We keep losing orders from supermarkets, schools and small cleaning contractors who want their floors washed at night with nobody behind the machine. I'd like our dealers to have a compact upright floor scrubber-dryer that drives itself: it wets and scrubs the floor, picks the dirty water up again and goes back to its charger. Plan on 200 a year.

It has to get through an 800 mm door, so keep it under 700 mm wide, 750 long and 1,150 tall, and it must be able to turn round in a 1,000 mm aisle. Empty, no more than 170 kg. It carries 24 litres of clean water and room for 18 of dirty. Scrub at least 400 mm in one pass, and dry wider than you scrub. It runs on 24 V, draws 1,200 W at most and works three hours on a charge. Working speed is 0.8 m/s or better, up 8 % ramps and over 10 mm door sills, full. It works among people, so it stops when it touches something, at the top of a stair, and when someone hits the stop. The floor under it is wet with detergent all night.

It charges at our wall dock, which has two contacts side by side, 60 mm apart and 330 mm above the floor. Night staff must be able to change brushes and wash out the dirty tank without tools. We have our own metal shop, paint line and assembly benches, and regular suppliers for castings, machining, mouldings and formed plastics, rubber, springs, printed parts, wire, tube and electronics.

**Design reasoning**

### What a full machine asks of its wheels

I allow 150 kg empty. With both tanks full that is 150 + 24 + 18 = 192 kg.

- **Ramp:** 8 % is 4.6 degrees, so 192 × 9.81 × sin 4.6° = 151 N, before brush and squeegee drag.
- **Sill:** a 200 mm wheel on a 10 mm edge has its load 44 mm behind the edge. At about 705 N a wheel that takes 705 × 0.044 = 31 N m.
- **Wheel loads:** I estimate the dry centre of mass 71 mm ahead of the axle. With the water, the front castor then carries about 474 N.

### Fitting it into the aisle

| Choice | Taken | Alternative | Why it loses |
|---|---|---|---|
| Drive axle | Near the middle, 406 mm behind the nose: turns in an 812 mm circle | At the rear, 566 mm behind the nose | Needs 1,132 mm; the aisle is 1,000 |
| Brushes | Two 230 mm discs side by side, 464 mm path | One 464 mm disc | Only 306 mm lies between nose and drive wheels |
| Traction | Motors inside the hubs | Gearmotors between the wheels | The 204 mm between the brackets holds the squeegee arm and wheel cables |
| Brush pressure | Weight and springs, with a free slot in the lift | Screw actuator pressing directly | A self-locking screw can't follow a dip |
| Dirty tank's front wall | Three ribs, 36 mm deep | Flat 6 mm wall | 0.41 × 0.018 × 380² / 6² = 30 MPa, above HDPE's yield |

From front to rear come bumper, castor, brushes, drive wheels and squeegee. The 17 kg battery sits low on the chassis. The tanks stand on a shelf above it, where both mouths open under one lid.

### Drives, need against supply

| Axis | Need | Supply |
|---|---|---|
| Wheel, each | 7.6 N m on the ramp, 31 on the sill | 15 N m rated, 35 peak |
| Brush, each | 125 N × 0.4 × 0.094 m = 4.7 N m | 5.3 N m rated |
| Deck lift | about 165 N of weight and 160 N of spring at the top | 750 N |
| Squeegee lift | about 8 kg × 9.81 × 210 / 130 = 127 N | 750 N |

Each wheel turns on a 6005 and a 6004 bearing. The C45 axle is 30 mm thick at its root, with a 10 mm bore: 705 N × 77.5 mm gives 21 MPa at rest. An 8 mm bracket carries the axle at 54 MPa, also at rest; sill shocks and side load in turns have to be added for both. A 36 N m power-off brake sits on each wheel. Anti-tip wheels ride 12 mm off the floor behind the axle.

### Following a floor that isn't flat

The brush deck slides on two 20 mm posts in acetal guides, 40 mm up and 10 mm down. Its weight and two coil springs put an estimated 250 N on the floor. The actuator lifts by the foot of a 20 mm slot in its fork; once run out, it leaves the deck floating.

The squeegee lifts by the same kind of fork. It swings 10 degrees each way behind a pivot near the axle, so it trails through turns. Two small wheels take the load after the blades have bent by 3 mm. A sole plate roofs the suction channel 16 mm above the floor.

### Keeping water out of the blower

The 500 W blower pulls up to 18 kPa. On a front wall about 500 by 380 mm that is 3.4 kN, hence the ribs, which nest in grooves of the clean tank. I estimate 12 MPa at worst, to be proved by a vacuum test of many hours with detergent inside, as HDPE creeps and can crack. Both standpipes end in bends that open downward. A level switch stops the blower first, and a ball float shuts the intake if the switch fails. The dirty tank's mouth is 180 × 92 mm, so an arm passes.

### Touch, stairs and the stop button

The bumper slides back 10 mm on two sprung rods, and its switches open after 2. From a creep of 0.15 m/s, stopping in the other 8 mm takes 0.15² / 0.016 = 1.4 m/s², or 270 N; the brakes can give 720 N, though a wet floor may hold less. That leaves out the time they take to close, which uses 1.5 mm for every 10 ms and is to be tested. Cliff sensors look down ahead of the castor and behind the wheels. The stop button and both bumper switches run on two channels to a safety unit, which takes the torque off the drives and drops the contactor.

### Materials and processes at 200 a year

| Pieces | Material | Process and what it asks |
|---|---|---|
| Chassis 12 mm, shelf 8, brackets 8, uprights 6 | S235 | Laser cut, bent where needed, powder coated; the thick plates are tapped, so few nuts |
| Deck, squeegee beam, ribs, straps | 304 | Laser cut, ribs and straps rolled; stays wet |
| Shell, side panels, rear cover, lid, skirt, bumper, funnel | ABS, 3 mm | Vacuum formed: open shapes, routed openings |
| Rear pod | ABS, 2.5 mm | Injection moulded, 2 degrees of draft |
| Screen panel | ABS, 8 mm | Routed |
| Tanks | HDPE, 4 and 6 mm | Rotomoulded: round corners, spin-welded bosses for threads |
| Axles, hubs, posts, guides, brush hubs | C45, S235, 303, acetal, 6061 | Turned |
| Shell lugs, bezel, grille, sensor pods, caddy | PA12 | Sintered; no tools for small curved pieces |
| Blades; bumper strips; gaskets | Natural rubber; EPDM; foam | Cut from sheet |
| Tank cover, light bands | Acrylic | Laser cut |
| Handle | S235 tube 25 × 2 | Bent, powder coated |

Motors, brakes, actuators, castor, blower, pumps, battery, sensors and controls are bought.

### Cables and hoses

Power runs from the battery through a 63 A breaker and a contactor to the two motor drives. Each wheel's motor cable enters through its hollow axle. Cables to the lid climb in front of the clean tank and come up through the shell on both sides, with slack for the lid's swing. The suction hose passes through an open notch in the chassis, where it can follow the squeegee.

### Building and servicing it

The chassis gets its guides, nose, bumper carrier, deck, squeegee arm and wheel units first. Battery, uprights and tray follow. The tanks are leak-tested, nested on a bench and lowered on with the shelf. Then come electronics, covers, lid, squeegee, brushes and bumper.

For new brushes the deck is lifted, four thumb screws free the bumper, and the discs pull down off their magnets. Two thumb screws open the dirty tank.

### Check against the brief

| Target | Verdict |
|---|---|
| 700 × 750 × 1,150 mm | Met as drawn: 608 wide, 653 long, 1,019 tall; about 630 wide and 685 long with the squeegee swung out. To be checked again with the touch edges and the longer contact block |
| 1,000 mm aisle | Met: 812 mm circle |
| 170 kg empty | 150 kg estimated, 157 with the larger battery, and the touch edges come on top; to be weighed |
| 24 and 18 L | To be tested by filling; both tanks have little to spare |
| Scrub 400 mm, dry wider | Widths met: 464 and 564 mm. The bristle circles stand 4 mm apart, so whether splay cleans the strip between them is to be tested |
| Three hours | **Missed:** 60 Ah / 20 A = 3.0 h to flat, but it parks with a tenth left, so 2.7 h. At full power 60 / 42 = 1.4 h to flat. The 20 A also allows the brushes only 5 A at 200 rpm; under the same load, their 14 A at 270 rpm becomes 10, so 25 A in all and 2.2 h. Three hours with that tenth left need 25 × 3 / 0.9 = 83 Ah, so a battery of at least 85 Ah must go in. That covers 85 × 0.9 / 3 = 25.5 A, so the estimated 25 A is to be measured first; it adds about 7 kg, and its room under the pumps has to be worked out |
| 24 V, 1,200 W | 42 A × 24 V = 1,008 W scrubbing at full power. The wheels' 30 A peak on top would make about 69 A, so the controls must shed brushes and blower first; to be tested |
| 0.8 m/s | Met: 570°/s on a 200 mm wheel is 1.0 m/s |
| 8 % ramp | 151 N against 300 N rated leaves 149 N for brush and squeegee drag, or 143 with the larger battery; drag and grip on wet floor to be tested |
| 10 mm sill | Clears by 2 mm at the anti-tip wheels; 31 of 35 N m is thin, and the larger battery makes it 32. The 63 mm castor wheel needs a push of 474 × 23 / 21.5 = 507 N, so grip on a wet floor is to be tested. From rest the drive wheels need more grip still, a friction coefficient of 44 / 90 = 0.49 at the sill's edge, so a run-up at sills has to be worked out |
| Stops on touch, at stairs, by button | **Missed in part:** only the front bumper feels a touch, and its travel suits a creep of 0.15 m/s; flanks and rear rely on ultrasonic heads. Pressure-sensitive edges must go round flanks and tail, and a safety-rated scanner must replace the nose's lidar and hold the machine to that creep near people, both wired to a safety unit with more inputs. The edges' depth, how a touch on the longer contact block or the squeegee stops the machine, the scanner's fit and the cost have to be worked out. Stairs and stop button to be tested on wet floor: the cliff beams reach 275 mm ahead of the castor, so 1.0 m/s asks for 1.0² / 0.55 = 1.8 m/s² before delays, and top speed must fall if the floor holds less |
| Dock | Height and pitch met. **Missed in reach:** the contacts lie 33 mm inside the rearmost point, so a dock that doesn't reach in can't touch them. The contact block must stand more than 33 + 32 = 65 mm further out, to clear the tail's touch edge and the squeegee when it is swung out too; that makes the machine over 685 mm long at all times, and how much over depends on the edge |
| Brushes and tank without tools | Met, though the bumper must come off for the brushes |
| Floor wet with detergent | Not shown: deck and squeegee are 304 and the hubs have seals, but the axles are bare C45 and the brush hubs bare 6061, which alkaline detergent attacks, so both need a coating; seals and paint to be tested in detergent spray |
| 200 a year | The processes suit it, but shop hours and tooling cost aren't worked out yet; the rear pod's mould is the heaviest tooling for its run |

One more trade-off: the battery comes out only after the rear cover, strap, breaker and squeegee actuator.

The model that follows still has the 60 Ah battery, the short contact block, the plain lidar and a safety unit with too few inputs, uncoated axles and brush hubs, and no touch edges on flanks and tail. All of these hold up its release.

design.py (build123d, millimetres) builds the pieces and their assembly, and ends with product, the parts list, where each made piece names the folder of its shop programs. Part 1 of 5:

FILE: design.py
"""Upright autonomous floor scrubber-dryer. The nose points to -y, the left flank to +x."""

import contextlib
import functools
import math

from build123d import *


BASE = (Align.CENTER, Align.CENTER, Align.MIN)
TOP = (Align.CENTER, Align.CENTER, Align.MAX)
SIDES = (1, -1)  # left, right
FAR = 1200

# ---------------------------------------------------------------- sizes of the skin
WALL = 3  # formed ABS
CLEAN_WALL, RECOVERY_WALL = 4, 6  # rotomoulded HDPE
TANK_CORNER = 8
BOND = 0.15  # glue line
HULL_ROWS = [  # height, nose, half width, tail
    (100, 353, 268, 218),
    (290, 350, 274, 232),
    (480, 342, 273, 244),
    (670, 321, 263, 245),
    (860, 263, 241, 221),
    (1050, 178, 205, 163),
]
FRONT_FULLNESS, REAR_FULLNESS = 2.2, 1.8  # 2 is an ellipse
SHELL_FOOT = 165  # upper edge of the scanner slot
SEAM_Y = -25  # front shell against recovery tank
RIM_Z, RIM_TILT, RIM_ROUND = 917, 24, 8
RIM = Plane((0, 0, RIM_Z), (1, 0, 0), (0, -math.sin(math.radians(RIM_TILT)), math.cos(math.radians(RIM_TILT))))
FILL_Y, HATCH_D = -145, 156  # the filler's opening under the lid
RIM_WAY, WAY_D = (148, -52), 30  # cables come up to the lid on both sides
RIM_SCREWS = [(170, -85), (-170, -85)]  # under the lid
RECESS_TOP, RECESS_HALF_TOP, RECESS_HALF_FOOT, RECESS_CORNER = 583, 113, 152, 34
RECESS_DEPTHS = ((165, 8), (583, 22))  # height, depth
RECESS_ROUND = 4.5
WINDOW_Z, WINDOW_LENGTH, WINDOW_HEIGHT, LENS_PITCH, LENS_D = 739, 102, 28, 26, 12
GRILLE_Z, GRILLE_D, GRILLE_HOLE = 466, 62, 52
POD_X, POD_Z, POD_LENGTH, POD_HEIGHT, POD_PROUD, SONAR_PITCH = 63, 300, 60, 30, 12, 27
POD_BOND = 0.05
SONAR_D, FLANK_SONARS_Y, FLANK_SONAR_Z, SONAR_COLLAR = 18, (-115, -81), 277, 5

PANEL_GAP = 0.7  # the dark panels lap over the white ones
PANEL_REAR_Y, PANEL_TOP, PANEL_FOOT, COVER_FOOT = 110, 760, 162, 172
PANEL_EDGE = [(-164, PANEL_FOOT), (-126, 285), (-53, 468), (0, 580), (59, 690), (PANEL_REAR_Y, PANEL_TOP)]  # y, z
CREASE_ROWS = [(120, -132, 7), (230, -92, 7), (340, -52, 7), (450, -5, 5), (560, 48, 2), (670, 90, 0), (780, 110, 0)]  # z, y, rise
FACET_WIDTH, FACET_RUN_OUT = 42, 75
ARCH_Y, ARCH_Z, ARCH_R = 8, 165, 29
LOUVRE_LINE, LOUVRE_WIDTH, LOUVRE_PITCH = [(-32, 428), (16, 545), (78, 672)], 22, 7  # y, z
LOUVRE_LIP, LOUVRE_SUNK = 2.5, 1.2
PANEL_SCREWS = [(-45, 466), (44, 646), (82, 708), (62, 186)]  # y, z
EDGE_SCREWS, SEAM_SCREW, TAPPING_PILOT = [(-137, 208), (-90, 350)], (101, 375), 2.2  # y, z; small screws along the front and the rear edge
PANEL_VENT, PANEL_VENT_HOLES, PANEL_VENT_PITCH = (78, 256), (3, 8), 7  # lets air into the battery's bay

BUMPER_Y, BUMPER_R, BUMPER_END_Y = -64, 302, 20
BUMPER_TOP, BUMPER_CREASE, BUMPER_FOOT = 113, 75, 32
BUMPER_TOP_R, BUMPER_INNER_R = 282, 262
LIP_FOOT, LIP_FOOT_R, LIP_LAP = 13, 289, 12  # the lip passes over a 10 mm step, also with the tanks full
STRIP_FROM, STRIP_T = 30, 2  # degrees from the nose
SKIRT_Y, SKIRT_R, SKIRT_END_Y = -18, 287, 45
SKIRT_TOP, SKIRT_SHOULDER, SKIRT_INNER_R, SKIRT_FOOT, SKIRT_ARCH = 169, 152, 262, 38, 126
SKIRT_FLARE, SKIRT_SCREW_ANGLES, SKIRT_SCREW_Z = 2.4, (22, 158), 115

LID_Y, LID_HALF_LENGTH, LID_HALF_WIDTH, LID_GAP = -63, 232, 197, 1  # on the rim
DASH_Z, DASH_TILT, DASH_Y, DASH_HALF_LENGTH, DASH_HALF_WIDTH, DASH_ROUND = 977, 14, -62, 205, 182, 15
DASH = Plane((0, 0, DASH_Z), (1, 0, 0), (0, -math.sin(math.radians(DASH_TILT)), math.cos(math.radians(DASH_TILT))))
LID_DASH = Plane(RIM.location.inverse() * DASH.location)  # the lid's top, seen from its foot
POCKET_OUTLINE = [(42, -247), (54, -254), (51, -266), (21, -286)]
FASCIA_FRONT, FASCIA_REAR, FASCIA_HALF_WIDTH, FASCIA_HALF_END, FASCIA_T = -134, 28, 176, 163, 8
FASCIA_GASKET_T, FASCIA_LIFT = 1, 0.7  # foam, as cut and as squeezed
SCREEN_Y, SCREEN_W, SCREEN_H = -53, 217, 136
STOP_Y, CAP_Y, CAP_D, CAP_HOLE = 81, -189, 70, 20
SWITCH_X, BUTTONS_Y, KEY_Y, LAMP_X, LAMPS_Y = 138, (-103, -58), -8, -142, (-86, -38)
FASCIA_SCREWS = [(x, y) for x in (-128, 128) for y in (-121, 13)]
HINGE_Y, HINGE_Z, HINGE_WIDTH, LID_OPENS = 164, 7, 76, 80
BAND_WIDTH, BAND_T, LED_STRIP_T, BAND_FRONT, BAND_REAR, BAND_LED = 8, 6, 2, -205, 85, (202, -63)

HANDLE_D, HANDLE_WALL = 25, 2
HANDLE_END, HANDLE_SPLAY, HANDLE_LEG = (214, 30, 880), 23, 90
GROOVE_HALF, GROOVE_DEPTH, GRIP_Y = 24, 16, 152  # the handle lies in a groove, which is deeper at the grip
HANDLE_BOLTS = (14, 74)  # along each leg
POD_TURN = 55  # the rear pod and the caddy face this way from +x

SHELF_TOP = 520
STEP_Y, STEP_Z = 58, 690  # the recovery tank steps over the blower
CLEAN_FRONT_Y, CLEAN_INSET, CLEAN_TOP = -258, 9, -23  # its top lies below the rim
TANK_RIBS_Z, TANK_RIB_WIDTH, TANK_RIB_DEPTH, TANK_RIB_LEAN = (605, 700, 795), 56, 36, 10  # they stiffen the recovery tank's front wall against 18 kPa of vacuum
TANK_RIB_SHORT, TANK_RIB_PLAY = 24, 4  # they end so far inside the flanks, and lie in grooves of the clean tank


def sin(angle):
    return math.sin(math.radians(angle))


def cos(angle):
    return math.cos(math.radians(angle))


def tan(angle):
    return math.tan(math.radians(angle))


def polar(r, angle, y=0):
    return (r * cos(angle), y + r * sin(angle))


# ---------------------------------------------------------------- the hull, from which the covers are cut
def hull_row(z):
    """Nose, half width and tail at a height, on one smooth curve through the rows."""
    weights = [math.prod((z - b[0]) / (a[0] - b[0]) for b in HULL_ROWS if b is not a) for a in HULL_ROWS]
    return [sum(w * row[k] for w, row in zip(weights, HULL_ROWS)) for k in (1, 2, 3)]


def hull_point(angle, z, inset=0, dent=0):
    """The point of the hull in a direction from +x. dent sets the nose back."""
    nose, half, tail = hull_row(z)
    length, n = (nose - dent, FRONT_FULLNESS) if sin(angle) < 0 else (tail, REAR_FULLNESS)
    r = (abs(cos(angle) / (half - inset)) ** n + abs(sin(angle) / (length - inset)) ** n) ** (-1 / n)
    return Vector(*polar(r, angle), z)


def flank_point(y, z, inset=0):
    nose, half, tail = hull_row(z)
    length, n = (nose, FRONT_FULLNESS) if y < 0 else (tail, REAR_FULLNESS)
    return Vector((half - inset) * (1 - abs(y / (length - inset)) ** n) ** (1 / n), y, z)


def recess_depth(z):
    (z0, d0), (z1, d1) = RECESS_DEPTHS
    return d0 + (d1 - d0) * (z - z0) / (z1 - z0)


def hull_section(z, inset, first, last, dent=0):
    curve = Edge.make_spline([hull_point(first + (last - first) * k / 24, z, inset, dent) for k in range(25)])
    return Wire([curve, Edge.make_line(curve @ 1, curve @ 0)])


@functools.cache
def front_hull(inset=0, dented=False):
    return Solid.make_loft([hull_section(z, inset, 172, 368, dented * recess_depth(z)) for z in range(100, 1051, 95)])


@functools.cache
def rear_hull(inset=0):
    return Solid.make_loft([hull_section(z, inset, -20, 200) for z in range(100, 1051, 95)])


def seat(body, towards, way):
    """The plane that touches a body where a line along `way` through `towards` comes out of it; its x is level."""
    point, normal = max(body.find_intersection_points(Axis(towards, way)), key=lambda hit: hit[0].dot(Vector(way)))
    return Plane(point, Vector(0, 0, 1).cross(normal), normal)


def mirrored(plane):
    o, n = plane.origin, plane.z_dir
    return Plane((-o.X, o.Y, o.Z), Vector(0, 0, 1).cross(Vector(-n.X, n.Y, n.Z)), (-n.X, n.Y, n.Z))


def both(planes):
    return [*planes, *map(mirrored, planes)]


def bore(planes, d, depth=12):
    """Drills through a thin wall at each plane."""
    with Locations(*planes):
        Cylinder(d / 2, 2 * depth, mode=Mode.SUBTRACT)


def creases(part, least=20):
    """The edges at which two faces meet at more than `least` degrees."""
    owners = {}
    for face in part.faces():
        for edge in face.edges():
            owners.setdefault(edge, []).append(face)
    return ShapeList(e for e, (a, *b) in owners.items() if b and a.normal_at(e @ 0.5).get_angle(b[0].normal_at(e @ 0.5)) > least)


# ---------------------------------------------------------------- front shell
def recess_tool(inset):
    """The recess, with flanks that slope at 45 degrees."""
    sections = []
    for y in (-270, -370):
        grow = inset * math.sqrt(2)
        top, half_top, half_foot = RECESS_TOP + grow + (-y - 333), RECESS_HALF_TOP + grow + (-y - 318), RECESS_HALF_FOOT + grow + (-y - 305)
        lean = (half_foot - half_top) / (RECESS_TOP - SHELL_FOOT)
        with BuildSketch(Plane.XZ.offset(-y)) as outline:
            high, low = half_top - lean * (top - RECESS_TOP), half_foot + lean * SHELL_FOOT
            Polygon((-low, 0), (low, 0), (high, top), (-high, top), align=None)
            fillet(outline.vertices().group_by(Axis.Y)[-1], RECESS_CORNER + grow + (-y - 290) * 0.5)
        sections.append(outline.sketch.wire())
    return Solid.make_loft(sections, ruled=True).cut(front_hull(inset, True))


@functools.cache
def shell_body(inset=0):
    with BuildPart() as body:
        add(front_hull(inset))
        split(bisect_by=RIM.offset(-inset), keep=Keep.BOTTOM)
        split(bisect_by=Plane.XZ.offset(-SEAM_Y - 15), keep=Keep.TOP)
        split(bisect_by=Plane.XY.offset(SHELL_FOOT - 45), keep=Keep.TOP)
        fillet(max(body.edges().filter_by(lambda e: abs(RIM.to_local_coords(e @ 0.5).Z + inset) < 0.01), key=lambda e: e.length), RIM_ROUND - inset)
        add(recess_tool(inset), mode=Mode.SUBTRACT)
        for upper, radius in ((True, RECESS_ROUND - inset), (False, RECESS_ROUND + inset)):
            edges = creases(body.part).filter_by(lambda e: (e @ 0.5).Y < -250 and (e @ 0.5).Z > SHELL_FOOT)
            fillet(edges.filter_by(lambda e: not upper or front_hull(inset, True).distance_to(e @ 0.5) > 1), radius)
    return body.part


@functools.cache
def pod_seats():
    return both([seat(front_hull(0, True), (POD_X, 0, POD_Z), (0, -1, 0))])


@functools.cache
def flank_seats():
    """The seats of the left flank's sonar heads, then of its screws."""
    return [seat(panel_body(0), (0, y, z), (1, 0, 0)) for y, z in [*((y, FLANK_SONAR_Z) for y in FLANK_SONARS_Y), *PANEL_SCREWS]]


@functools.cache
def small_seats():
    """The seats of the left flank's small screws, then of its vent."""
    return [seat(panel_body(0), (0, y, z), (1, 0, 0)) for y, z in [*EDGE_SCREWS, SEAM_SCREW, PANEL_VENT]]


def on_rim(points, lift=0):
    return [Plane(RIM.location * Pos(x, y, lift)) for x, y in points]


def shell_openings():
    with BuildSketch() as openings:
        with Locations((0, RIM.from_local_coords((0, FILL_Y, -WALL / 2)).Z)):
            Ellipse(HATCH_D / 2, HATCH_D / 2 * sin(RIM_TILT) + WALL / 2)
        with Locations((0, WINDOW_Z)):
            SlotOverall(WINDOW_LENGTH, WINDOW_HEIGHT)
        with Locations((0, GRILLE_Z)):
            Circle(GRILLE_HOLE / 2)
    return openings.sketch


def rim_ways():
    return on_rim([(s * RIM_WAY[0], RIM_WAY[1]) for s in SIDES])


def shell_holes():
    """Planes and diameters."""
    leads = [p.shift_origin(p.from_local_coords((x, 0))) for p in pod_seats() for x in (-SONAR_PITCH / 2, SONAR_PITCH / 2)]
    lamps = on_rim([(s * BAND_LED[0], BAND_LED[1]) for s in SIDES])
    return [(leads, 12), (both(flank_seats()[:2]), 20), ([*both(flank_seats()[2:3]), *lamps, *on_rim(RIM_SCREWS)], 6.6), (rim_ways(), WAY_D),
            ([p.offset(-WALL) for p in both(small_seats()[:2])], TAPPING_PILOT)]


def make_front_shell():
    with BuildPart() as shell:
        add(shell_body())
        add(shell_body(WALL), mode=Mode.SUBTRACT)
        split(bisect_by=Plane.XZ.offset(-SEAM_Y), keep=Keep.TOP)
        split(bisect_by=Plane.XY.offset(SHELL_FOOT), keep=Keep.TOP)
        extrude(Plane.XZ * shell_openings(), amount=FAR, dir=(0, -1, 0), mode=Mode.SUBTRACT)
        for planes, d in shell_holes():
            bore(planes, d)
    return shell.part


# ---------------------------------------------------------------- side panels and rear cover
@functools.cache
def panel_body(inset=0):
    """The left flank: a front band, a facet that rises along the diagonal, and its run-out."""
    lift, sections = inset - WALL - PANEL_GAP, []
    between = [[(a + b) / 2 for a, b in zip(*pair)] for pair in zip(CREASE_ROWS, CREASE_ROWS[1:])]
    for z, crease, rise in sorted(map(tuple, CREASE_ROWS + between)):
        ridge = crease + FACET_WIDTH
        front = [flank_point(-200 + (crease + 200) * k / 8, z, lift) for k in range(9)]
        facet = [flank_point(crease + FACET_WIDTH * k / 3, z, lift - rise * k / 3) for k in range(4)]
        rear = [flank_point(y := ridge + (190 - ridge) * k / 10, z, lift - rise * max(1 - (y - ridge) / FACET_RUN_OUT, 0) ** 2) for k in range(11)]
        back = [rear[-1], Vector(40, 190, z), Vector(40, -200, z), front[0]]
        sections.append(Wire([*map(Edge.make_spline, (front, facet, rear)), *map(Edge.make_line, back, back[1:])]))
    return Solid.make_loft(sections)


def louvre_outline(play=0):
    with BuildSketch() as slot:
        with BuildLine():
            line = ThreePointArc(*LOUVRE_LINE)
        SlotArc(line, LOUVRE_WIDTH - 2 * play)
    return slot.sketch


def panel_outline():
    with BuildSketch() as outline:
        with BuildLine():
            Spline(*PANEL_EDGE)
            Polyline(PANEL_EDGE[-1], (PANEL_REAR_Y, COVER_FOOT), (ARCH_Y, COVER_FOOT), (ARCH_Y, PANEL_FOOT), PANEL_EDGE[0])
        make_face()
        with Locations((ARCH_Y, ARCH_Z)):
            Circle(ARCH_R, mode=Mode.SUBTRACT)
        add(louvre_outline(), mode=Mode.SUBTRACT)
    return outline.sketch


def panel_holes():
    patch = small_seats()[3]
    vents = [Plane(patch.location * spot) for spot in GridLocations(PANEL_VENT_PITCH, PANEL_VENT_PITCH, *PANEL_VENT_HOLES).local_locations]
    return [(flank_seats()[:2], SONAR_D), (flank_seats()[2:], 6.6), (small_seats()[:3], 3.2), (vents, 4)]


@functools.cache
def make_left_panel():
    with BuildPart() as panel:
        extrude(Plane.YZ.offset(150) * panel_outline(), amount=200, dir=(1, 0, 0))
        add(panel_body(), mode=Mode.INTERSECT)
        add(panel_body(WALL), mode=Mode.SUBTRACT)
        for planes, d in panel_holes():
            bore(planes, d)
    return panel.part


def other_hand(part):
    with BuildPart() as twin:
        add(mirror(part, Plane.YZ, mode=Mode.PRIVATE))
    return twin.part


def make_right_panel():
    return other_hand(make_left_panel())


@functools.cache
def make_left_louvre():
    """Open slats, sunk within a lip."""
    with BuildPart() as slots:
        extrude(Plane.YZ.offset(150) * louvre_outline(LOUVRE_LIP), amount=200, dir=(1, 0, 0))
        line = Edge.make_three_point_arc(*[(0, y, z) for y, z in LOUVRE_LINE])
        count = int(line.length / LOUVRE_PITCH)
        with BuildPart(mode=Mode.SUBTRACT):
            with Locations(*[line @ (k / count) + Vector(260, 0, 0) for k in range(count + 1)]):
                Box(80, LOUVRE_WIDTH + 12, LOUVRE_PITCH / 2)
            add(panel_body(LOUVRE_SUNK), mode=Mode.INTERSECT)
    with BuildPart() as strip:
        extrude(Plane.YZ.offset(150) * louvre_outline(BOND), amount=200, dir=(1, 0, 0))
        add(panel_body(0.2), mode=Mode.INTERSECT)
        add(panel_body(WALL), mode=Mode.SUBTRACT)
        add(slots.part, mode=Mode.SUBTRACT)
    return strip.part


def make_right_louvre():
    return other_hand(make_left_louvre())


def cover_body(inset=0):
    return rear_hull(inset - WALL - PANEL_GAP)


SOCKET_ANGLE, SOCKET_Z = 44, 250  # charger socket
DOCK_Z, DOCK_PITCH, DOCK_PEG_X = 330, 60, 42  # dock electrodes, on a flat pad
COVER_SCREWS = [(130, 186), (60, 735)]  # x, z
DRAIN_X, DRAIN_Z, DRAIN_CLIP_Z, DRAIN_STANDOFF = 35, 460, 835, 24  # the dump hose stands up the tail, with its end above the water
COVER_SAG = dict(socket=0.3, drain=0.5, dock=0)  # a nut's rim meets the hollow face this much sooner
VENTS = [(x, z) for x in range(-125, 1, 25) for z in (545, 570, 595)]  # for the blower motor's cooling air
REAR_SONARS = [(75, 262), (-75, 262)]  # x, z
BLOWER_AT, HORN_TURN, HORN_OFFSET, HORN_Z, HORN_LENGTH, EXHAUST_D = (0, 150), 30, 45, 82, 85, 40  # the blower's outlet points at the rear pod
HORN = Plane((*polar(HORN_OFFSET, HORN_TURN - 90), HORN_Z), z_dir=(*polar(1, HORN_TURN), 0))
GROMMET_D = 48


@functools.cache
def cover_seats():
    body = cover_body()
    return dict(screws=both([seat(body, (x, 0, z), (0, 1, 0)) for x, z in COVER_SCREWS]),
                socket=[seat(body, (0, 0, SOCKET_Z), (*polar(1, SOCKET_ANGLE), 0))],
                dock=[seat(body, (0, 0, DOCK_Z), (0, 1, 0)).offset(1)],
                drain=[seat(body, (DRAIN_X, 0, DRAIN_Z), (0, 1, 0))],
                exhaust=[seat(body, HORN.origin + Vector(*BLOWER_AT, SHELF_TOP), HORN.z_dir)],
                sonars=[seat(body, (x, 0, z), (0, 1, 0)) for x, z in REAR_SONARS],
                vents=[seat(body, (x, 0, z), (0, 1, 0)) for x, z in VENTS])


def padded_cover(inset=0):
    """With the flat pad on which the dock block lies."""
    with BuildPart() as body:
        for depth in (inset, 24):
            grow = depth - inset * math.sqrt(2)
            with BuildSketch(cover_seats()["dock"][0].offset(-depth)):
                RectangleRounded(DOCK_PITCH + 60 + 2 * grow, 60 + 2 * grow, 12 + grow)
        loft(ruled=True)
        add(cover_body(inset))
    return body.part


def cover_holes():
    seats = cover_seats()
    return [(seats["screws"], 6.6), (seats["socket"], 24), (seats["dock"], 22), ([Plane(seats["dock"][0].location * Pos(DOCK_PEG_X, 0))], 6.2), (seats["drain"], 25),
            (seats["exhaust"], GROMMET_D), (seats["sonars"], SONAR_D), (seats["vents"], 11)]


def make_rear_cover():
    with BuildPart() as cover:
        with Locations((0, PANEL_REAR_Y + 0.5, COVER_FOOT)):
            Box(FAR, FAR, PANEL_TOP - COVER_FOOT, align=(Align.CENTER, Align.MIN, Align.MIN))
        add(padded_cover(), mode=Mode.INTERSECT)
        add(padded_cover(WALL), mode=Mode.SUBTRACT)
        for planes, d in cover_holes():
            bore(planes, d)
    return cover.part


SEAM_TAB_LAP, SEAM_TAB_R = 18, 260  # bonded behind the rear cover's edge, whose curve it has


def make_seam_tab():
    """Its origin lies on the side panel's screw."""
    with BuildPart() as tab:
        with Locations((SEAM_TAB_LAP / 2, 0, 0)):
            Box(2 * SEAM_TAB_LAP, 18, 7, align=TOP)
        with Locations((0, 0, -SEAM_TAB_R)):
            Cylinder(SEAM_TAB_R, 20, rotation=(90, 0, 0), mode=Mode.INTERSECT)
        bore([(0, 0)], TAPPING_PILOT)
    return tab.part


# ---------------------------------------------------------------- bumper and rear skirt
def turned_wall(points, inset, rounds):
    """A body of revolution about z whose outer line runs through points (r, z) from the bottom up; inset moves that line inward."""
    normals = [Vector(b[1] - a[1], a[0] - b[0]).normalized() for a, b in zip(points, points[1:])]
    shifts = [normals[0], *((m + n) / (1 + m.dot(n)) for m, n in zip(normals, normals[1:])), normals[-1]]
    line = [Vector(p) - shift * inset for p, shift in zip(points, shifts)]
    with BuildPart() as body:
        with BuildSketch(Plane.XZ) as section:
            Polygon((0, line[0].Y), *line, (0, line[-1].Y), align=None)
            for corner, radius in zip(line[1:], rounds):
                fillet(section.vertices().sort_by_distance(corner)[0], radius - inset)
        revolve(axis=Axis.Z)
    return body.part


def band_r(z):
    return BUMPER_R - (z - BUMPER_FOOT) * tan(1)


def bumper_body(inset=0):
    return turned_wall([(band_r(10), 10), (band_r(BUMPER_CREASE), BUMPER_CREASE), (BUMPER_TOP_R, BUMPER_TOP), (100, BUMPER_TOP)], inset, (7, 7))


BUMPER_EAR_R, BUMPER_EARS = 252, (-24, -58, -122, -156)  # thumb screws, inside its upper edge
BUMPER_SCREWS = [polar(BUMPER_EAR_R, a) for a in BUMPER_EARS]


def bumper_opening():
    with BuildSketch() as opening:
        Circle(BUMPER_INNER_R)
        for angle in BUMPER_EARS:
            with Locations(polar(BUMPER_INNER_R, angle)):
                SlotCenterToCenter(2 * (BUMPER_INNER_R - BUMPER_EAR_R), 22, rotation=angle, mode=Mode.SUBTRACT)
        fillet(opening.vertices().filter_by(lambda v: v.Y < -1 and Vector(v).length > BUMPER_INNER_R - 0.1), 6)
    return opening.sketch


def make_bumper():
    with BuildPart() as bumper:
        add(bumper_body())
        add(bumper_body(WALL), mode=Mode.SUBTRACT)
        split(bisect_by=Plane.XY.offset(BUMPER_FOOT), keep=Keep.TOP)
        split(bisect_by=Plane.XZ.offset(BUMPER_Y - BUMPER_END_Y), keep=Keep.TOP)
        extrude(bumper_opening(), amount=FAR, dir=(0, 0, 1), mode=Mode.SUBTRACT)
        bore([(x, y, BUMPER_TOP) for x, y in BUMPER_SCREWS], 5.5, 6)
    return bumper.part


def lip_body(inset=0):
    """Upside down, as it is formed: z is measured down from the bumper's lower edge."""
    r, drop = band_r(BUMPER_FOOT + LIP_LAP) - WALL - BOND, BUMPER_FOOT - LIP_FOOT
    return turned_wall([(r + 1, -6 * LIP_LAP), (r - 0.2, 0), (LIP_FOOT_R, drop), (100, drop)], inset, (5, 5))


LIP_INNER_R, LIP_END_Y = 285, -60


def make_bumper_lip():
    with BuildPart() as lip:
        add(lip_body())
        add(lip_body(WALL), mode=Mode.SUBTRACT)
        split(bisect_by=Plane.XY.offset(-LIP_LAP), keep=Keep.TOP)
        split(bisect_by=Plane.XZ.offset(BUMPER_Y - LIP_END_Y), keep=Keep.TOP)
        Cylinder(LIP_INNER_R, FAR, mode=Mode.SUBTRACT)
    return lip.part


def arc_strip(r, t, low, high, angle):
    """A strip rolled about z, with its middle on +x."""
    with BuildPart() as strip:
        with BuildSketch(Plane.XZ.rotated((0, 0, -angle / 2))):
            with Locations((r, low)):
                Rectangle(t, high - low, align=Align.MIN)
        revolve(axis=Axis.Z, revolution_arc=angle)
    return strip.part


STRIP_ANGLE = 75
STRIP_HEIGHT = BUMPER_CREASE - BUMPER_FOOT - 1


def make_bumper_strip():
    return arc_strip(BUMPER_R, STRIP_T, 0, STRIP_HEIGHT, STRIP_ANGLE)


def skirt_r(z):
    return SKIRT_R - (SKIRT_SHOULDER - z) * tan(SKIRT_FLARE)


def skirt_seats():
    return [Plane((*polar(skirt_r(SKIRT_SCREW_Z), a), SKIRT_SCREW_Z), z_dir=(*polar(1, a), -tan(SKIRT_FLARE))) for a in SKIRT_SCREW_ANGLES]


def skirt_body(inset=0):
    rise = (SKIRT_TOP - SKIRT_SHOULDER) / (SKIRT_R - SKIRT_INNER_R)
    return turned_wall([(skirt_r(10), 10), (SKIRT_R, SKIRT_SHOULDER), (SKIRT_INNER_R - 30, SKIRT_TOP + 30 * rise)], inset, (14,))


def skirt_arch():
    """The room for the squeegee, lifted and swung to either stop, seen from behind."""
    with BuildSketch() as arch:
        Polygon((-272, 0), (272, 0), (230, SKIRT_ARCH), (-230, SKIRT_ARCH), align=None)
        fillet(arch.vertices().group_by(Axis.Y)[-1], 40)
    return arch.sketch


def make_rear_skirt():
    with BuildPart() as skirt:
        add(skirt_body())
        add(skirt_body(WALL), mode=Mode.SUBTRACT)
        with Locations((0, SKIRT_END_Y - SKIRT_Y, SKIRT_FOOT)):
            Box(FAR, FAR, SKIRT_TOP - SKIRT_FOOT, align=(Align.CENTER, Align.MIN, Align.MIN), mode=Mode.INTERSECT)
        extrude(Plane.XZ * skirt_arch(), amount=FAR, dir=(0, 1, 0), mode=Mode.SUBTRACT)
        bore(skirt_seats(), 4.5)
    return skirt.part


# ---------------------------------------------------------------- lid, built on the rim's plane
@functools.cache
def lid_body(inset=0):
    with BuildPart() as body:
        with BuildSketch(Plane.XY.offset(LID_GAP)):
            with Locations((0, LID_Y + 0.07 * inset)):  # the nose leans more than the tail
                Ellipse(LID_HALF_LENGTH - 1.08 * inset, LID_HALF_WIDTH - 1.03 * inset, rotation=90)
        with BuildSketch(LID_DASH):
            with Locations((0, DASH_Y)):
                Ellipse(DASH_HALF_LENGTH - 1.05 * inset, DASH_HALF_WIDTH - 1.03 * inset, rotation=90)
        loft(ruled=True)
        if inset:
            split(bisect_by=LID_DASH.offset(-inset), keep=Keep.BOTTOM)
        fillet(body.faces().sort_by(Axis.Z)[-1].edges(), DASH_ROUND - inset)
    return body.part


def lid_openings():
    with BuildSketch() as openings:
        with BuildSketch(mode=Mode.PRIVATE) as pocket:
            Polygon(*POCKET_OUTLINE[::-1], *[(-x, y) for x, y in POCKET_OUTLINE], align=None)
            fillet(pocket.vertices(), 5.5)
        add(pocket.sketch)
        with Locations(LID_DASH.from_local_coords((0, SCREEN_Y)).project_to_plane(Plane.XY)):
            RectangleRounded(SCREEN_W + 18, SCREEN_H + 16, 5.5)
        with Locations((0, HINGE_Y + 6)):
            RectangleRounded(HINGE_WIDTH + 14, 44, 5.5)
    return openings.sketch


def on_dash(points, lift=0):
    return [Plane(LID_DASH.location * Pos(x, y, lift)) for x, y in points]


def lid_holes():
    return [(on_dash([(0, STOP_Y)]), 22.5), (on_dash([(0, CAP_Y)]), CAP_HOLE), (on_dash([(SWITCH_X, KEY_Y)]), 19),
            (on_dash([(SWITCH_X, y) for y in BUTTONS_Y]), 16), (on_dash([(LAMP_X, y) for y in LAMPS_Y]), 8), (on_dash(FASCIA_SCREWS), 4.5)]


def make_lid():
    with BuildPart() as lid:
        add(lid_body())
        add(lid_body(WALL), mode=Mode.SUBTRACT)
        extrude(lid_openings(), amount=200, dir=(0, 0, 1), mode=Mode.SUBTRACT)
        for planes, d in lid_holes():
            bore(planes, d, 6)
    return lid.part


# ---------------------------------------------------------------- tanks
def rim_z(y):
    return RIM_Z + y * tan(RIM_TILT)


def tank_body(corners, hull, inset, grooves=()):
    """A side view with round corners, cut to the hull, with all edges rounded. The corners of grooves follow the second corner."""
    with BuildPart() as body:
        with BuildSketch(Plane.YZ) as side:
            Polygon(*corners[:2], *grooves, *corners[2:], align=None)
            for points, radius in ((corners, 2 * TANK_CORNER), (grooves, 1.5 * TANK_CORNER)):
                if points:
                    fillet([side.vertices().sort_by_distance(p)[0] for p in points], radius)
            if inset:
                offset(amount=-inset)
        extrude(amount=400, both=True)
        add(hull, mode=Mode.INTERSECT)
        fillet(creases(body.part), TANK_CORNER - inset)
    return body.part


RECOVERY_FRONT_Y = SEAM_Y + 1


def tank_rib(z, inset):
    length = 2 * (round(hull_row(z)[1]) - TANK_RIB_SHORT)
    with BuildPart() as rib:
        for out in (-inset - 2, TANK_RIB_DEPTH - inset):
            less = 2 * (out * tan(TANK_RIB_LEAN) + inset / cos(TANK_RIB_LEAN))
            with BuildSketch(Plane((0, RECOVERY_FRONT_Y - out, z), (1, 0, 0), (0, -1, 0))):
                SlotOverall(length - less, TANK_RIB_WIDTH - less)
        loft(ruled=True)
    return rib.part


HANDLE_PLANE = Plane((0, *HANDLE_END[1:]), RIM.x_dir, RIM.z_dir)
HANDLE_R = (HANDLE_END[0] - HANDLE_LEG * sin(HANDLE_SPLAY)) / cos(HANDLE_SPLAY)


def leg_plane(side, along=0, out=0):
    """On a leg of the handle: z points out of the flank, x along the leg."""
    way = HANDLE_PLANE.x_dir * -side * sin(HANDLE_SPLAY) + HANDLE_PLANE.y_dir * cos(HANDLE_SPLAY)
    normal = HANDLE_PLANE.x_dir * side * cos(HANDLE_SPLAY) + HANDLE_PLANE.y_dir * sin(HANDLE_SPLAY)
    return Plane(Vector(side * HANDLE_END[0], *HANDLE_END[1:]) + way * along + normal * out, way, normal)


def handle_groove(inset):
    depth = GROOVE_DEPTH + inset
    front, knee = [[tuple(HANDLE_PLANE.to_local_coords(leg_plane(s, along, -depth).origin))[:2] for s in SIDES] for along in (-60, HANDLE_LEG)]
    with BuildPart() as floor:
        with BuildSketch(HANDLE_PLANE) as plan:
            with BuildLine():
                Polyline(knee[0], *front, knee[1])
                RadiusArc(knee[1], knee[0], HANDLE_R - depth)
            make_face()
            split(bisect_by=Plane.XZ.offset(inset - GRIP_Y), keep=Keep.TOP)
            fillet(plan.sketch_local.vertices().group_by(Axis.Y)[-1], 40 - inset)
        extrude(amount=2 * GROOVE_HALF, both=True)
    with BuildPart() as groove:
        with BuildSketch(Plane(HANDLE_PLANE.origin, HANDLE_PLANE.y_dir, (1, 0, 0))):
            with Locations((150 + GROOVE_HALF / 2, 0)):
                SlotCenterToCenter(300, 2 * (GROOVE_HALF + inset))
        extrude(amount=300, both=True)
        add(floor.part, mode=Mode.SUBTRACT)
        fillet(creases(groove.part).filter_by(lambda e: floor.part.distance_to(e @ 0.5) < 0.01), TANK_CORNER + inset)
    return groove.part


@functools.cache
def recovery_body(inset=0):
    front = RECOVERY_FRONT_Y
    with BuildPart() as body:
        add(tank_body([(front, SHELF_TOP), (STEP_Y, SHELF_TOP), (STEP_Y + 6, STEP_Z), (300, STEP_Z), (300, rim_z(300)), (front, rim_z(front))], rear_hull(inset), inset))
        add(handle_groove(inset), mode=Mode.SUBTRACT)
        fillet(creases(body.part), TANK_CORNER - inset)
        add([tank_rib(z, inset) for z in TANK_RIBS_Z])
        for y, radius in ((front - TANK_RIB_DEPTH + inset, TANK_CORNER - inset), (front + inset, TANK_CORNER / 2 + inset)):
            fillet(creases(body.part).filter_by(lambda e: abs((e @ 0.5).Y - y) < 0.01), radius)
    return body.part


@functools.cache
def clean_body(inset=0):
    rear, drop = SEAM_Y - 5, CLEAN_TOP / cos(RIM_TILT)
    corners = [(CLEAN_FRONT_Y, SHELF_TOP), (rear, SHELF_TOP), (rear, rim_z(rear) + drop), (CLEAN_FRONT_Y, rim_z(CLEAN_FRONT_Y) + drop)]
    floor = RECOVERY_FRONT_Y - TANK_RIB_DEPTH - TANK_RIB_PLAY
    grooves = [(y, z + s * (TANK_RIB_WIDTH / 2 + TANK_RIB_PLAY - (RECOVERY_FRONT_Y - y) * tan(TANK_RIB_LEAN))) for z in TANK_RIBS_Z for y, s in ((rear, -1), (floor, -1), (floor, 1), (rear, 1))]
    return tank_body(corners, front_hull(CLEAN_INSET + inset), inset, grooves)


MOUTH_LENGTH, MOUTH_WIDTH, MOUTH_Y, TANK_COVER_LAP, TANK_COVER_T = 180, 92, 52, 24, 5  # an arm passes, to wash the tank out
COVER_BOLTS = [(s * (MOUTH_LENGTH / 2 + 13), 0) for s in SIDES]
CLEAN_MOUTH_D, FUNNEL_R, FUNNEL_RIM_R, FUNNEL_HOLE, FUNNEL_BOLTS = 80, 70, 97, 72, [polar(56, a) for a in (45, 135, 225, 315)]
GASKET_T, GASKET_SQUEEZED = 4, 2.8  # closed-cell EPDM, squeezed by 30 %
HINGE_SCREWS = [(22, 181), (-22, 181)]
STAY_SCREWS = [(112, 0), (-112, 0)]
INSERT_D, INSERT_LENGTH, BOSS_D, BOSS_HEAD, BOSS_LENGTH = 10, 13, 16, 21, 15.5  # blind M6 inserts in bosses that are spin-welded into the walls
TANK_POSTS = [(175, 105), (-112, 168)]  # they tie the step down to the shelf
CLEAN_FEET, RECOVERY_FEET = [(x, y) for x in (-135, 135) for y in (-60, -195)], [(-165, 16), (165, 16)]
CLEAN_PORTS, FILTER_AT, DRAIN_PORT = [(-175, -135), (175, -135)], (50, 24), (110, 16)
INLET_AT, PIPE_D, PIPE_WALL, PIPE_LENGTH = (-125, 105), 40, 2, 225
INLET_TOP, INTAKE_TOP = 845, 875  # the blower's intake stands high, so that the level switch trips before the ball lifts
RETURN_R, RETURN_SOCKET, INLET_TURN, INTAKE_TURN = 30, 15, -45, -30  # both standpipes end in a bend that opens downward
FULL_AT, EMPTY_AT, PROBE_D, PROBE_HOLE = (162, 22), (150, -98), 12, 16  # level switches, on the rim and in the floor


def underside(points, z):
    return [Plane((x, y, z), (1, 0, 0), (0, 0, -1)) for x, y in points]


def tank_seats():
    """Where the side panels and the rear cover are screwed to the recovery tank."""
    return [p.offset(-WALL - PANEL_GAP) for p in (*both(flank_seats()[3:5]), *cover_seats()["screws"][1::2])]


def handle_seats():
    return [leg_plane(side, along, -HANDLE_D / 2) for side in SIDES for along in HANDLE_BOLTS]


@functools.cache
def clip_seat():
    return seat(rear_hull(0), (DRAIN_X, 0, DRAIN_CLIP_Z), (0, 1, 0))


def recovery_inserts():
    """Those that lie flush; the handle's stand out to meet its tube."""
    return [*underside(RECOVERY_FEET, SHELF_TOP), *underside(TANK_POSTS, STEP_Z), *on_rim([*HINGE_SCREWS, *STAY_SCREWS, *about([(0, MOUTH_Y)], COVER_BOLTS)]), *tank_seats(), caddy_seat().offset(-CADDY_PAD), clip_seat()]


def clean_inserts():
    return [*underside(CLEAN_FEET, SHELF_TOP), *on_rim([*RIM_SCREWS, *about([(0, FILL_Y)], FUNNEL_BOLTS)], CLEAN_TOP)]


def recovery_holes():
    return [([p.offset(HANDLE_D / 2 - GROOVE_DEPTH) for p in handle_seats()], BOSS_D), (underside([FILTER_AT, DRAIN_PORT], SHELF_TOP), 25), (on_rim([FULL_AT]), PROBE_HOLE),
            (underside([BLOWER_AT, INLET_AT], STEP_Z), GROMMET_D)]


def clean_holes():
    return [(underside(CLEAN_PORTS, SHELF_TOP), 16), (underside([EMPTY_AT], SHELF_TOP), PROBE_HOLE)]


def sink_bosses(planes):
    with Locations(*planes):
        CounterSinkHole(BOSS_D / 2, BOSS_HEAD / 2, 12, 90)


def mouth(y, lift=0):
    return RIM.from_local_coords((0, y, lift))


def recovery_mouth():
    """Seen from above."""
    with BuildSketch() as opening:
        with Locations((0, mouth(MOUTH_Y).Y)):
            SlotOverall(MOUTH_LENGTH, MOUTH_WIDTH)
    return opening.sketch


def make_recovery_tank():
    with BuildPart() as tank:
        add(recovery_body())
        add(recovery_body(RECOVERY_WALL), mode=Mode.SUBTRACT)
        extrude(Pos(0, 0, mouth(MOUTH_Y).Z) * recovery_mouth(), amount=40, both=True, mode=Mode.SUBTRACT)
        sink_bosses(recovery_inserts())
        for planes, d in recovery_holes():
            bore(planes, d)
    return tank.part


def make_clean_tank():
    with BuildPart() as tank:
        add(clean_body())
        add(clean_body(CLEAN_WALL), mode=Mode.SUBTRACT)
        bore([mouth(FILL_Y, CLEAN_TOP)], CLEAN_MOUTH_D, 40)
        sink_bosses(clean_inserts())
        for planes, d in clean_holes():
            bore(planes, d)
    return tank.part


def make_tank_cover(t=TANK_COVER_T, open_middle=False):
    with BuildPart() as cover:
        with BuildSketch():
            SlotOverall(MOUTH_LENGTH + 2 * TANK_COVER_LAP, MOUTH_WIDTH + 2 * TANK_COVER_LAP)
            holes((COVER_BOLTS, 6.6))
            if open_middle:
                SlotOverall(MOUTH_LENGTH + 4, MOUTH_WIDTH + 10, mode=Mode.SUBTRACT)
        extrude(amount=t)
    return cover.part


def make_tank_gasket():
    return make_tank_cover(GASKET_T, True)


def funnel_body(inset=0):
    """What lies above the funnel's underside: a bowl, and the flat of its rim."""
    floor, rim, wall = inset, inset - CLEAN_TOP, FUNNEL_R - inset / cos(10)
    foot, lip = (wall + floor * tan(10), floor), (wall + rim * tan(10), rim)
    with BuildPart() as body:
        with BuildSketch(Plane.XZ) as section:
            Polygon((0, floor), foot, lip, (FUNNEL_RIM_R + 8, rim), (FUNNEL_RIM_R + 12, 60), (0, 60), align=None)
            for corner, radius in ((foot, 7 - inset), (lip, 3 + inset)):
                fillet(section.vertices().sort_by_distance(corner)[0], radius)
        revolve(axis=Axis.Z)
    return body.part


def make_funnel():
    """Seals the clean tank to the shell, so that what is spilt runs off outside."""
    with BuildPart() as funnel:
        Cylinder(FUNNEL_RIM_R, 50, align=BASE)
        add(funnel_body(), mode=Mode.INTERSECT)
        add(funnel_body(WALL), mode=Mode.SUBTRACT)
        bore([(0, 0)], FUNNEL_HOLE)
        bore(FUNNEL_BOLTS, 6.6)
    return funnel.part


def make_funnel_gasket():
    with BuildPart() as gasket:
        with BuildSketch():
            Circle(FUNNEL_R - 5)
            holes(([(0, 0)], CLEAN_MOUTH_D + 10), (FUNNEL_BOLTS, 6.6))
        extrude(amount=GASKET_T)
    return gasket.part


def make_funnel_seal():
    return tube(2 * FUNNEL_RIM_R - 20, 2 * FUNNEL_RIM_R, 0, GASKET_T)


def make_standpipe():
    with BuildPart() as pipe:
        Cylinder(PIPE_D / 2, PIPE_LENGTH, align=BASE)
        Hole(PIPE_D / 2 - PIPE_WALL)
    return pipe.part


# ---------------------------------------------------------------- trim on the shell and the lid
def fascia_outline():
    middle = (FASCIA_FRONT + FASCIA_REAR) / 2
    with BuildSketch() as outline:
        with BuildLine():
            for s in SIDES:
                ThreePointArc((s * FASCIA_HALF_END, FASCIA_FRONT), (s * FASCIA_HALF_WIDTH, middle), (s * FASCIA_HALF_END, FASCIA_REAR))
            for y in (FASCIA_FRONT, FASCIA_REAR):
                Line((-FASCIA_HALF_END, y), (FASCIA_HALF_END, y))
        make_face()
        fillet(outline.vertices(), 14)
    return outline.sketch


LAMP_LENGTH, LAMP_WIDTH, FASCIA_ROUND, FASCIA_INSERT = 28, 8, 4, 6


def fascia_openings():
    with BuildSketch() as openings:
        with Locations((0, SCREEN_Y)):
            RectangleRounded(SCREEN_W, SCREEN_H, 3)
        with Locations((SWITCH_X, KEY_Y)):
            Circle(19.2 / 2)
        with Locations(*[(SWITCH_X, y) for y in BUTTONS_Y]):
            Circle(16.2 / 2)
        with Locations(*[(LAMP_X, y) for y in LAMPS_Y]):
            SlotOverall(LAMP_LENGTH, LAMP_WIDTH)
    return openings.sketch


def make_fascia():
    with BuildPart() as fascia:
        extrude(fascia_outline(), amount=FASCIA_T, dir=(0, 0, 1))
        fillet(fascia.edges().group_by(Axis.Z)[-1], FASCIA_ROUND)
        extrude(fascia_openings(), amount=FASCIA_T, dir=(0, 0, 1), mode=Mode.SUBTRACT)
        bore(FASCIA_SCREWS, 5, FASCIA_INSERT + 0.5)
    return fascia.part


def make_fascia_gasket():
    """Seals the fascia to the lid and to the screen's glass."""
    with BuildPart() as gasket:
        with BuildSketch():
            add(fascia_outline())
            add(fascia_openings(), mode=Mode.SUBTRACT)
            holes((FASCIA_SCREWS, 4.5))
        extrude(amount=FASCIA_GASKET_T)
    return gasket.part


def turned(profile):
    """A solid of revolution about z from its half section (r, z)."""
    with BuildPart() as body:
        with BuildSketch(Plane.XZ):
            Polygon(*profile, align=None)
        revolve(axis=Axis.Z)
    return body.part


def make_lid_cap():
    r, peg = CAP_D / 2, CAP_HOLE / 2 - BOND
    return turned([(peg - 2, -4), (peg, -4), (peg, 0), (r, 0), (r, 2.5), (r - 1.5, 4), (r - 6, 4), (r - 7, 2.5), (r - 8, 3.2), (0, 3.2), (0, 0), (peg - 2, 0)])


POCKET_MOUTH = (-274, [(49, 896), (61, 872), (58, 845), (25, 807)])  # y, and half of its outline in x and z
POCKET_BACK = (-220, [(22, 882), (28, 870), (26, 856), (12, 846)])
POCKET_CAMERA_Z, BUFFER_Y = 865, -278


def pocket_funnel(grow):
    sections = []
    for (y, half), back in ((POCKET_MOUTH, 0), (POCKET_BACK, grow)):
        with BuildSketch(Plane.XZ.offset(-y - back)) as outline:
            Polygon(*half[::-1], *[(-x, z) for x, z in half], align=None)
            if grow:
                offset(amount=grow, kind=Kind.INTERSECTION)
        sections.append(outline.sketch.wire())
    return Solid.make_loft(sections, ruled=True)


def make_camera_pocket():
    with BuildPart() as pocket:
        add(pocket_funnel(3.5))
        with Locations(*on_rim([(0, BUFFER_Y)], 3)):
            Cylinder(7, 22, align=BASE)
        add(pocket_funnel(0), mode=Mode.SUBTRACT)
        add(RIM.location * lid_body(WALL + BOND), mode=Mode.INTERSECT)
        bore([Plane((0, POCKET_BACK[0], POCKET_CAMERA_Z), z_dir=(0, 1, 0))], 14.2, 6)
    return pocket.part


LEAF_SCREWS, LEAF_TOP = [(24, 136), (-24, 136)], 8


def make_hinge_block():
    """A beam from side to side of the lid, with a cheek on each side of its notch."""
    with BuildPart() as block:
        with Locations((0, LEAF_SCREWS[0][1] - 10, LEAF_TOP)):
            Box(300, 34, 40, align=(Align.CENTER, Align.MIN, Align.MIN))
        with Locations((0, LEAF_SCREWS[0][1] + 10, LEAF_TOP)):
            Box(HINGE_WIDTH + 16, 20, 40, align=(Align.CENTER, Align.MIN, Align.MIN), mode=Mode.SUBTRACT)
        add(lid_body(WALL + BOND), mode=Mode.INTERSECT)
        split(bisect_by=LID_DASH.offset(-WALL), keep=Keep.BOTTOM)
        bore([(x, y, LEAF_TOP) for x, y in LEAF_SCREWS], 6, 11)
    return block.part


def make_light_band(t=BAND_T):
    with BuildPart() as band:
        with BuildSketch():
            with Locations((0, LID_Y)):
                Ellipse(LID_HALF_WIDTH + 1 + BAND_WIDTH, LID_HALF_LENGTH + 1 + BAND_WIDTH)
                Ellipse(LID_HALF_WIDTH + 1, LID_HALF_LENGTH + 1, mode=Mode.SUBTRACT)
            with Locations((0, BAND_FRONT)):
                Rectangle(FAR, BAND_REAR - BAND_FRONT, align=Align.MIN, mode=Mode.INTERSECT)
        extrude(amount=t)
    return band.part


WINDOW_FLOOR, WINDOW_BACK, CAMERA_SCREW_X = -291, -282, 55


def facing_front(x, y, z):
    return Plane((x, y, z), (1, 0, 0), (0, -1, 0))


def facing_back(x, y, z):
    return Plane((x, y, z), (-1, 0, 0), (0, 1, 0))


def make_window_bezel():
    with BuildPart() as bezel:
        with BuildSketch(facing_front(0, WINDOW_BACK, WINDOW_Z)):
            RectangleRounded(WINDOW_LENGTH + 20, WINDOW_HEIGHT + 12, 12)
        extrude(amount=40)
        add(front_hull(WALL + BOND), mode=Mode.INTERSECT)
        with BuildSketch(facing_front(0, WINDOW_FLOOR, WINDOW_Z)):
            SlotOverall(WINDOW_LENGTH, WINDOW_HEIGHT)
        extrude(amount=40, mode=Mode.SUBTRACT)
        bore([facing_front(k * LENS_PITCH, WINDOW_BACK, WINDOW_Z) for k in (-1, 0, 1)], LENS_D + 0.5)
        bore([facing_front(s * CAMERA_SCREW_X, WINDOW_BACK, WINDOW_Z) for s in SIDES], 2.2, 9)
    return bezel.part


GRILLE_FACE, GRILLE_BACK = -329, -316


def make_grille():
    with BuildPart() as grille:
        with BuildSketch(facing_front(0, GRILLE_FACE, GRILLE_Z)):
            Circle(GRILLE_D / 2)
            Rectangle(GRILLE_D, GRILLE_D - 4, mode=Mode.INTERSECT)
        extrude(amount=-12)
        add(front_hull(0, True), mode=Mode.SUBTRACT)
        with Locations(facing_front(0, GRILLE_BACK, GRILLE_Z)):
            Cylinder(GRILLE_HOLE / 2 - 0.3, GRILLE_BACK - GRILLE_FACE - 1, align=BASE)
            Cylinder(GRILLE_HOLE / 2 - 3, GRILLE_BACK - GRILLE_FACE - 3.5, align=BASE, mode=Mode.SUBTRACT)
        with BuildSketch(facing_front(0, GRILLE_FACE, GRILLE_Z)):
            with GridLocations(28, 4.5, 2, 9):
                Rectangle(20, 1.5)
            Circle(GRILLE_HOLE / 2 - 3.5, mode=Mode.INTERSECT)
        extrude(amount=-5, mode=Mode.SUBTRACT)
        with Locations(facing_front(0, GRILLE_FACE, GRILLE_Z)):
            Box(4, GRILLE_D, 3, mode=Mode.SUBTRACT)
    return grille.part


def make_sonar_pod():
    with BuildPart() as pod:
        with BuildSketch(Plane.XY.offset(-4)):
            SlotOverall(POD_LENGTH, POD_HEIGHT)
        extrude(amount=POD_PROUD + 4)
        fillet(pod.edges().group_by(Axis.Z)[-1], 3)
        with Locations((0, 0, -275)):  # the curve of the recess
            Cylinder(275, 60, rotation=(90, 0, 0), mode=Mode.SUBTRACT)
        bore([(s * SONAR_PITCH / 2, 0) for s in SIDES], SONAR_D, 20)
    return pod.part


# ---------------------------------------------------------------- handle, bail, caddy and rear pod
def bent_line(start, moves):
    """A line that starts along the z of a plane. Moves: ("FEED", mm), ("TURN", degrees), ("BEND", degrees, radius), toward the plane's x."""
    here, heading, toward, edges = start.origin, start.z_dir, start.x_dir, []
    for word, amount, *radius in moves:
        if word == "TURN":
            toward = toward.rotate(Axis((0, 0, 0), heading), amount)
            continue
        if word == "FEED":
            edges.append(Edge.make_line(here, here + heading * amount))
        else:
            arc = [here + (heading * sin(a) + toward * (1 - cos(a))) * radius[0] for a in (0, amount / 2, amount)]
            edges.append(Edge.make_three_point_arc(*arc))
            heading, toward = heading * cos(amount) + toward * sin(amount), toward * cos(amount) - heading * sin(amount)
        here = edges[-1] @ 1
    return edges


def bent_rod(start, moves, d, wall=0):
    with BuildPart() as rod:
        with BuildSketch(start):
            Circle(d / 2)
            if wall:
                Circle(d / 2 - wall, mode=Mode.SUBTRACT)
        sweep(path=Wire(bent_line(start, moves)))
    return rod.part


HANDLE_START = Plane(leg_plane(1).origin, -leg_plane(1).z_dir, leg_plane(1).x_dir)
HANDLE_MOVES = [("FEED", HANDLE_LEG), ("BEND", 180 - 2 * HANDLE_SPLAY, HANDLE_R), ("FEED", HANDLE_LEG)]

def make_handle():
    with BuildPart() as handle:
        add(bent_rod(HANDLE_START, HANDLE_MOVES, HANDLE_D, HANDLE_WALL))
        bore([leg_plane(side, along) for side in SIDES for along in HANDLE_BOLTS], 6.6, HANDLE_D)
    return handle.part


BAIL_D, BAIL_ALONG, BAIL_DROP, BAIL_PEG = 5, 84, 134, 14
BAIL_R, BAIL_HOOK = (HANDLE_D + BAIL_D) / 2 + 0.05, 90


def bail_start():
    """The wire starts on top of the handle's left leg."""
    leg, up = leg_plane(1, BAIL_ALONG), HANDLE_PLANE.z_dir
    out, heading = leg.z_dir * cos(BAIL_HOOK) + up * sin(BAIL_HOOK), leg.z_dir * sin(BAIL_HOOK) - up * cos(BAIL_HOOK)
    return Plane(leg.origin + out * BAIL_R - heading * 4, -out, heading)


BAIL_MOVES = [("FEED", 4), ("BEND", BAIL_HOOK, BAIL_R), ("FEED", 6), ("TURN", 85), ("BEND", 16, 8), ("FEED", BAIL_DROP), ("TURN", -33), ("BEND", 62, 8), ("FEED", BAIL_PEG)]


def make_bail():
    return bent_rod(bail_start(), BAIL_MOVES, BAIL_D)


POD_PLANE = Plane((0, 0, 0), (*polar(1, POD_TURN), 0), (*polar(1, POD_TURN - 90), 0))  # x outward, y up, z toward the left flank
POD_SIDE = [(170, 538), (291, 542), (262, 700), (228, 746), (170, 748)]
POD_SPAN, POD_WALL, POD_ROUND, POD_DRAFT = (-45, 80), 2.5, 22, 2
POD_OUTLETS, POD_OUTLET_WIDTH, POD_OUTLET_R = (-5, 40), 34, 266  # it is the blower's silencer, and opens downward
CADDY_SIDE, CADDY_SPAN = [(170, 750), (284, 750), (276, 842), (170, 842)], (-60, 26)
CADDY_PAD = WALL + PANEL_GAP + BOND  # reaches the tank round its screw


def pod_body(side_view, span, radius, inset, draft=0):
    with BuildPart() as body:
        with BuildSketch(POD_PLANE.offset(span[0] - 10)):
            Polygon(*side_view, align=None)
            if inset:
                offset(amount=-inset, kind=Kind.INTERSECTION)
        extrude(amount=span[1] - span[0] + 20, dir=POD_PLANE.z_dir)
        for end, s in zip(span, (-1, 1)):
            flank = Plane(POD_PLANE.from_local_coords((250, 0, end - s * inset)), z_dir=POD_PLANE.z_dir * s + POD_PLANE.x_dir * tan(draft))
            split(bisect_by=flank, keep=Keep.BOTTOM)
        fillet(body.edges(), radius - inset)
    return body.part


def pod_outlets():
    with BuildPart() as outlets:
        with BuildSketch(*[Plane(POD_PLANE.from_local_coords((POD_OUTLET_R, POD_SIDE[0][1], along)), POD_PLANE.z_dir, -POD_PLANE.x_dir) for along in POD_OUTLETS]):
            Rectangle(POD_OUTLET_WIDTH - 2, 20)
        extrude(amount=40, taper=-POD_DRAFT)
    return outlets.part


def make_rear_pod():
    with BuildPart() as pod:
        add(pod_body(POD_SIDE, POD_SPAN, POD_ROUND, 0, POD_DRAFT))
        add(pod_body(POD_SIDE, POD_SPAN, POD_ROUND, POD_WALL, POD_DRAFT), mode=Mode.SUBTRACT)
        add(cover_body(-BOND), mode=Mode.SUBTRACT)
        add(pod_outlets(), mode=Mode.SUBTRACT)
    return pod.part


def caddy_seat():
    """The caddy's back."""
    return seat(cover_body(-BOND), POD_PLANE.from_local_coords((0, 815, sum(CADDY_SPAN) / 2)), POD_PLANE.x_dir)


def make_caddy():
    with BuildPart() as caddy:
        add(pod_body(CADDY_SIDE, CADDY_SPAN, 6, 0))
        add(cover_body(-BOND), mode=Mode.SUBTRACT)
        room = Pos(0, 0, POD_WALL) * pod_body([(r, z + 20 * (z > 800) - POD_WALL) for r, z in CADDY_SIDE], CADDY_SPAN, 6, POD_WALL)
        add(room.cut(cover_body(-POD_WALL - BOND)), mode=Mode.SUBTRACT)
        add(bent_rod(bail_start(), BAIL_MOVES, BAIL_D + 2 * BOND), mode=Mode.SUBTRACT)
        with Locations(caddy_seat().offset(-CADDY_PAD)):
            Cylinder(8, CADDY_PAD + 1, align=BASE)
        bore([caddy_seat()], 6.6)
        bore([caddy_seat().offset(WALL + 40)], 13, 40)
    return caddy.part


CHASSIS_Z, CHASSIS_T, SHELF_T, PLATE_INSET = 205, 12, 8, 10
CHASSIS_TOP, SHELF_Z = CHASSIS_Z + CHASSIS_T, SHELF_TOP - SHELF_T
AXLE_Y, WHEEL_D, WHEEL_X, BRACKET_T = 40, 200, 110, 8  # WHEEL_X: the face that the axle is bolted to
AXLE_Z, AXLE_BOLT_PITCH = WHEEL_D / 2, (46, 28)
BRAKE_BOLTS, ARMATURE_BOLTS = [(0, 27), (0, -27)], [polar(42, a) for a in (90, 210, 330)]
TIP_Y, TIP_Z, TIP_D = 135, 37, 50  # the anti-tip wheels stand 12 off the floor
BRACKET_BOLTS = [(148, dy) for dy in (-64, 64)]  # a driver passes the brake
ARM_PIVOT = (-2, 48)  # y, z
CASTOR_Y, CASTOR_H, CASTOR_D, CASTOR_TRAIL, CASTOR_HOLES = -288, 97, 63, 22, (51.5, 61.5)
NOSE_T, NOSE_WIDTH, NOSE_WEB_Y, NOSE_BOLTS = 8, 100, -238, [(x, -205) for x in (-34, 0, 34)]
LIDAR_Y, LIDAR_SCREW_X = -277, 41
CARRIER_T, CARRIER_R, CARRIER_HALF, BUMPER_TRAVEL = 4, (240, 278), 262, 10  # the bumper draws off forward past the carrier's flats
CARRIER_TOP = BUMPER_TOP - WALL
CARRIER_Z = CARRIER_TOP - CARRIER_T
BAR_Y, BAR_Z, BAR_T, BAR_BOLT_X = NOSE_WEB_Y + NOSE_T / 2, 122, 5, 30  # the switch bar lies behind the nose bracket
ROD_X, ROD_LENGTH, BUSH_D, BUMP_SWITCH_X = 66, 50, 10, 89
STRIKER_Y = BAR_Y + BAR_T - ROD_LENGTH
CLIFF_AT, CLIFF_TURN, CLIFF_DIP, CLIFF_DROP, CLIFF_T = (118, -272), 25, 30, 25, 2  # the beams meet the floor 280 ahead of the castor; it stops from 1 m/s within 190
CLIFF_BOLTS, REAR_CLIFFS = [(14, -8), (14, 8)], [(158, 134), (-158, 134)]  # the rear pair looks down 94 behind the wheels, for docking at a creep
HANGERS, HANGER_FOOT = [(232, -92), (-232, -92)], CARRIER_TOP + 2.4  # the carrier's ends slide under them between PTFE washers
UPRIGHT_X, UPRIGHT_Y, UPRIGHT_WIDTH, UPRIGHT_T, UPRIGHT_BOLT_X = 194, -19, 106, 6, 231
UPRIGHT_BOLTS, SHELF_BOLTS = ([(s * UPRIGHT_BOLT_X, UPRIGHT_Y + k * dy) for s in SIDES for k in SIDES] for dy in (36, 45))  # a driver passes the lug
BATTERY, BATTERY_Y, STRAP_T, STRAP_Y = (310, 196, 200), -1, 2, 22
STRAP_BOLTS = [(s * 176, STRAP_Y) for s in SIDES]
TRAY_Y, TRAY_T, TRAY_WIDTH, TRAY_BOLTS = -230, 4, 330, [(x, -253) for x in (-110, 110)]  # TRAY_Y: its front face
TRAY_WAYS, SHELF_WAYS, SHELF_COLLAR = (250, 372, 482), [(0, -283), (-80, 78)], 20  # cable holes in the tray (heights) and the shelf
BRUSH_X, BRUSH_Y, BRUSH_D, DECK_Z, DECK_T = 117, -162, 230, 56, 6
DECK_LIFT, DECK_DROP = 40, 10  # it drops as the bristles wear and the floor dips
DECK_TOP = DECK_Z + DECK_T
BRUSHES = [(s * BRUSH_X, BRUSH_Y) for s in SIDES]
MOTOR_BOLTS = [polar(34, a) for a in (45, 135, 225, 315)]
POSTS, POST_D, POST_PLAY, POST_LENGTH = [(195, -125), (-195, -125)], 20, 0.15, STEP_Z - SHELF_TOP
GUIDE_D, GUIDE_FOOT, GUIDE_BOLTS = 32, 160, [polar(23, a) for a in (0, 120, 240)]
NOZZLES = [(s * 168, -208) for s in SIDES]
DECK_JACK, SQUEEGEE_JACK, JACK_TOP, JACK_SHUT, TAB_T, TAB_PIN = (0, BRUSH_Y), (55, 128), 319, 175, 5, 42
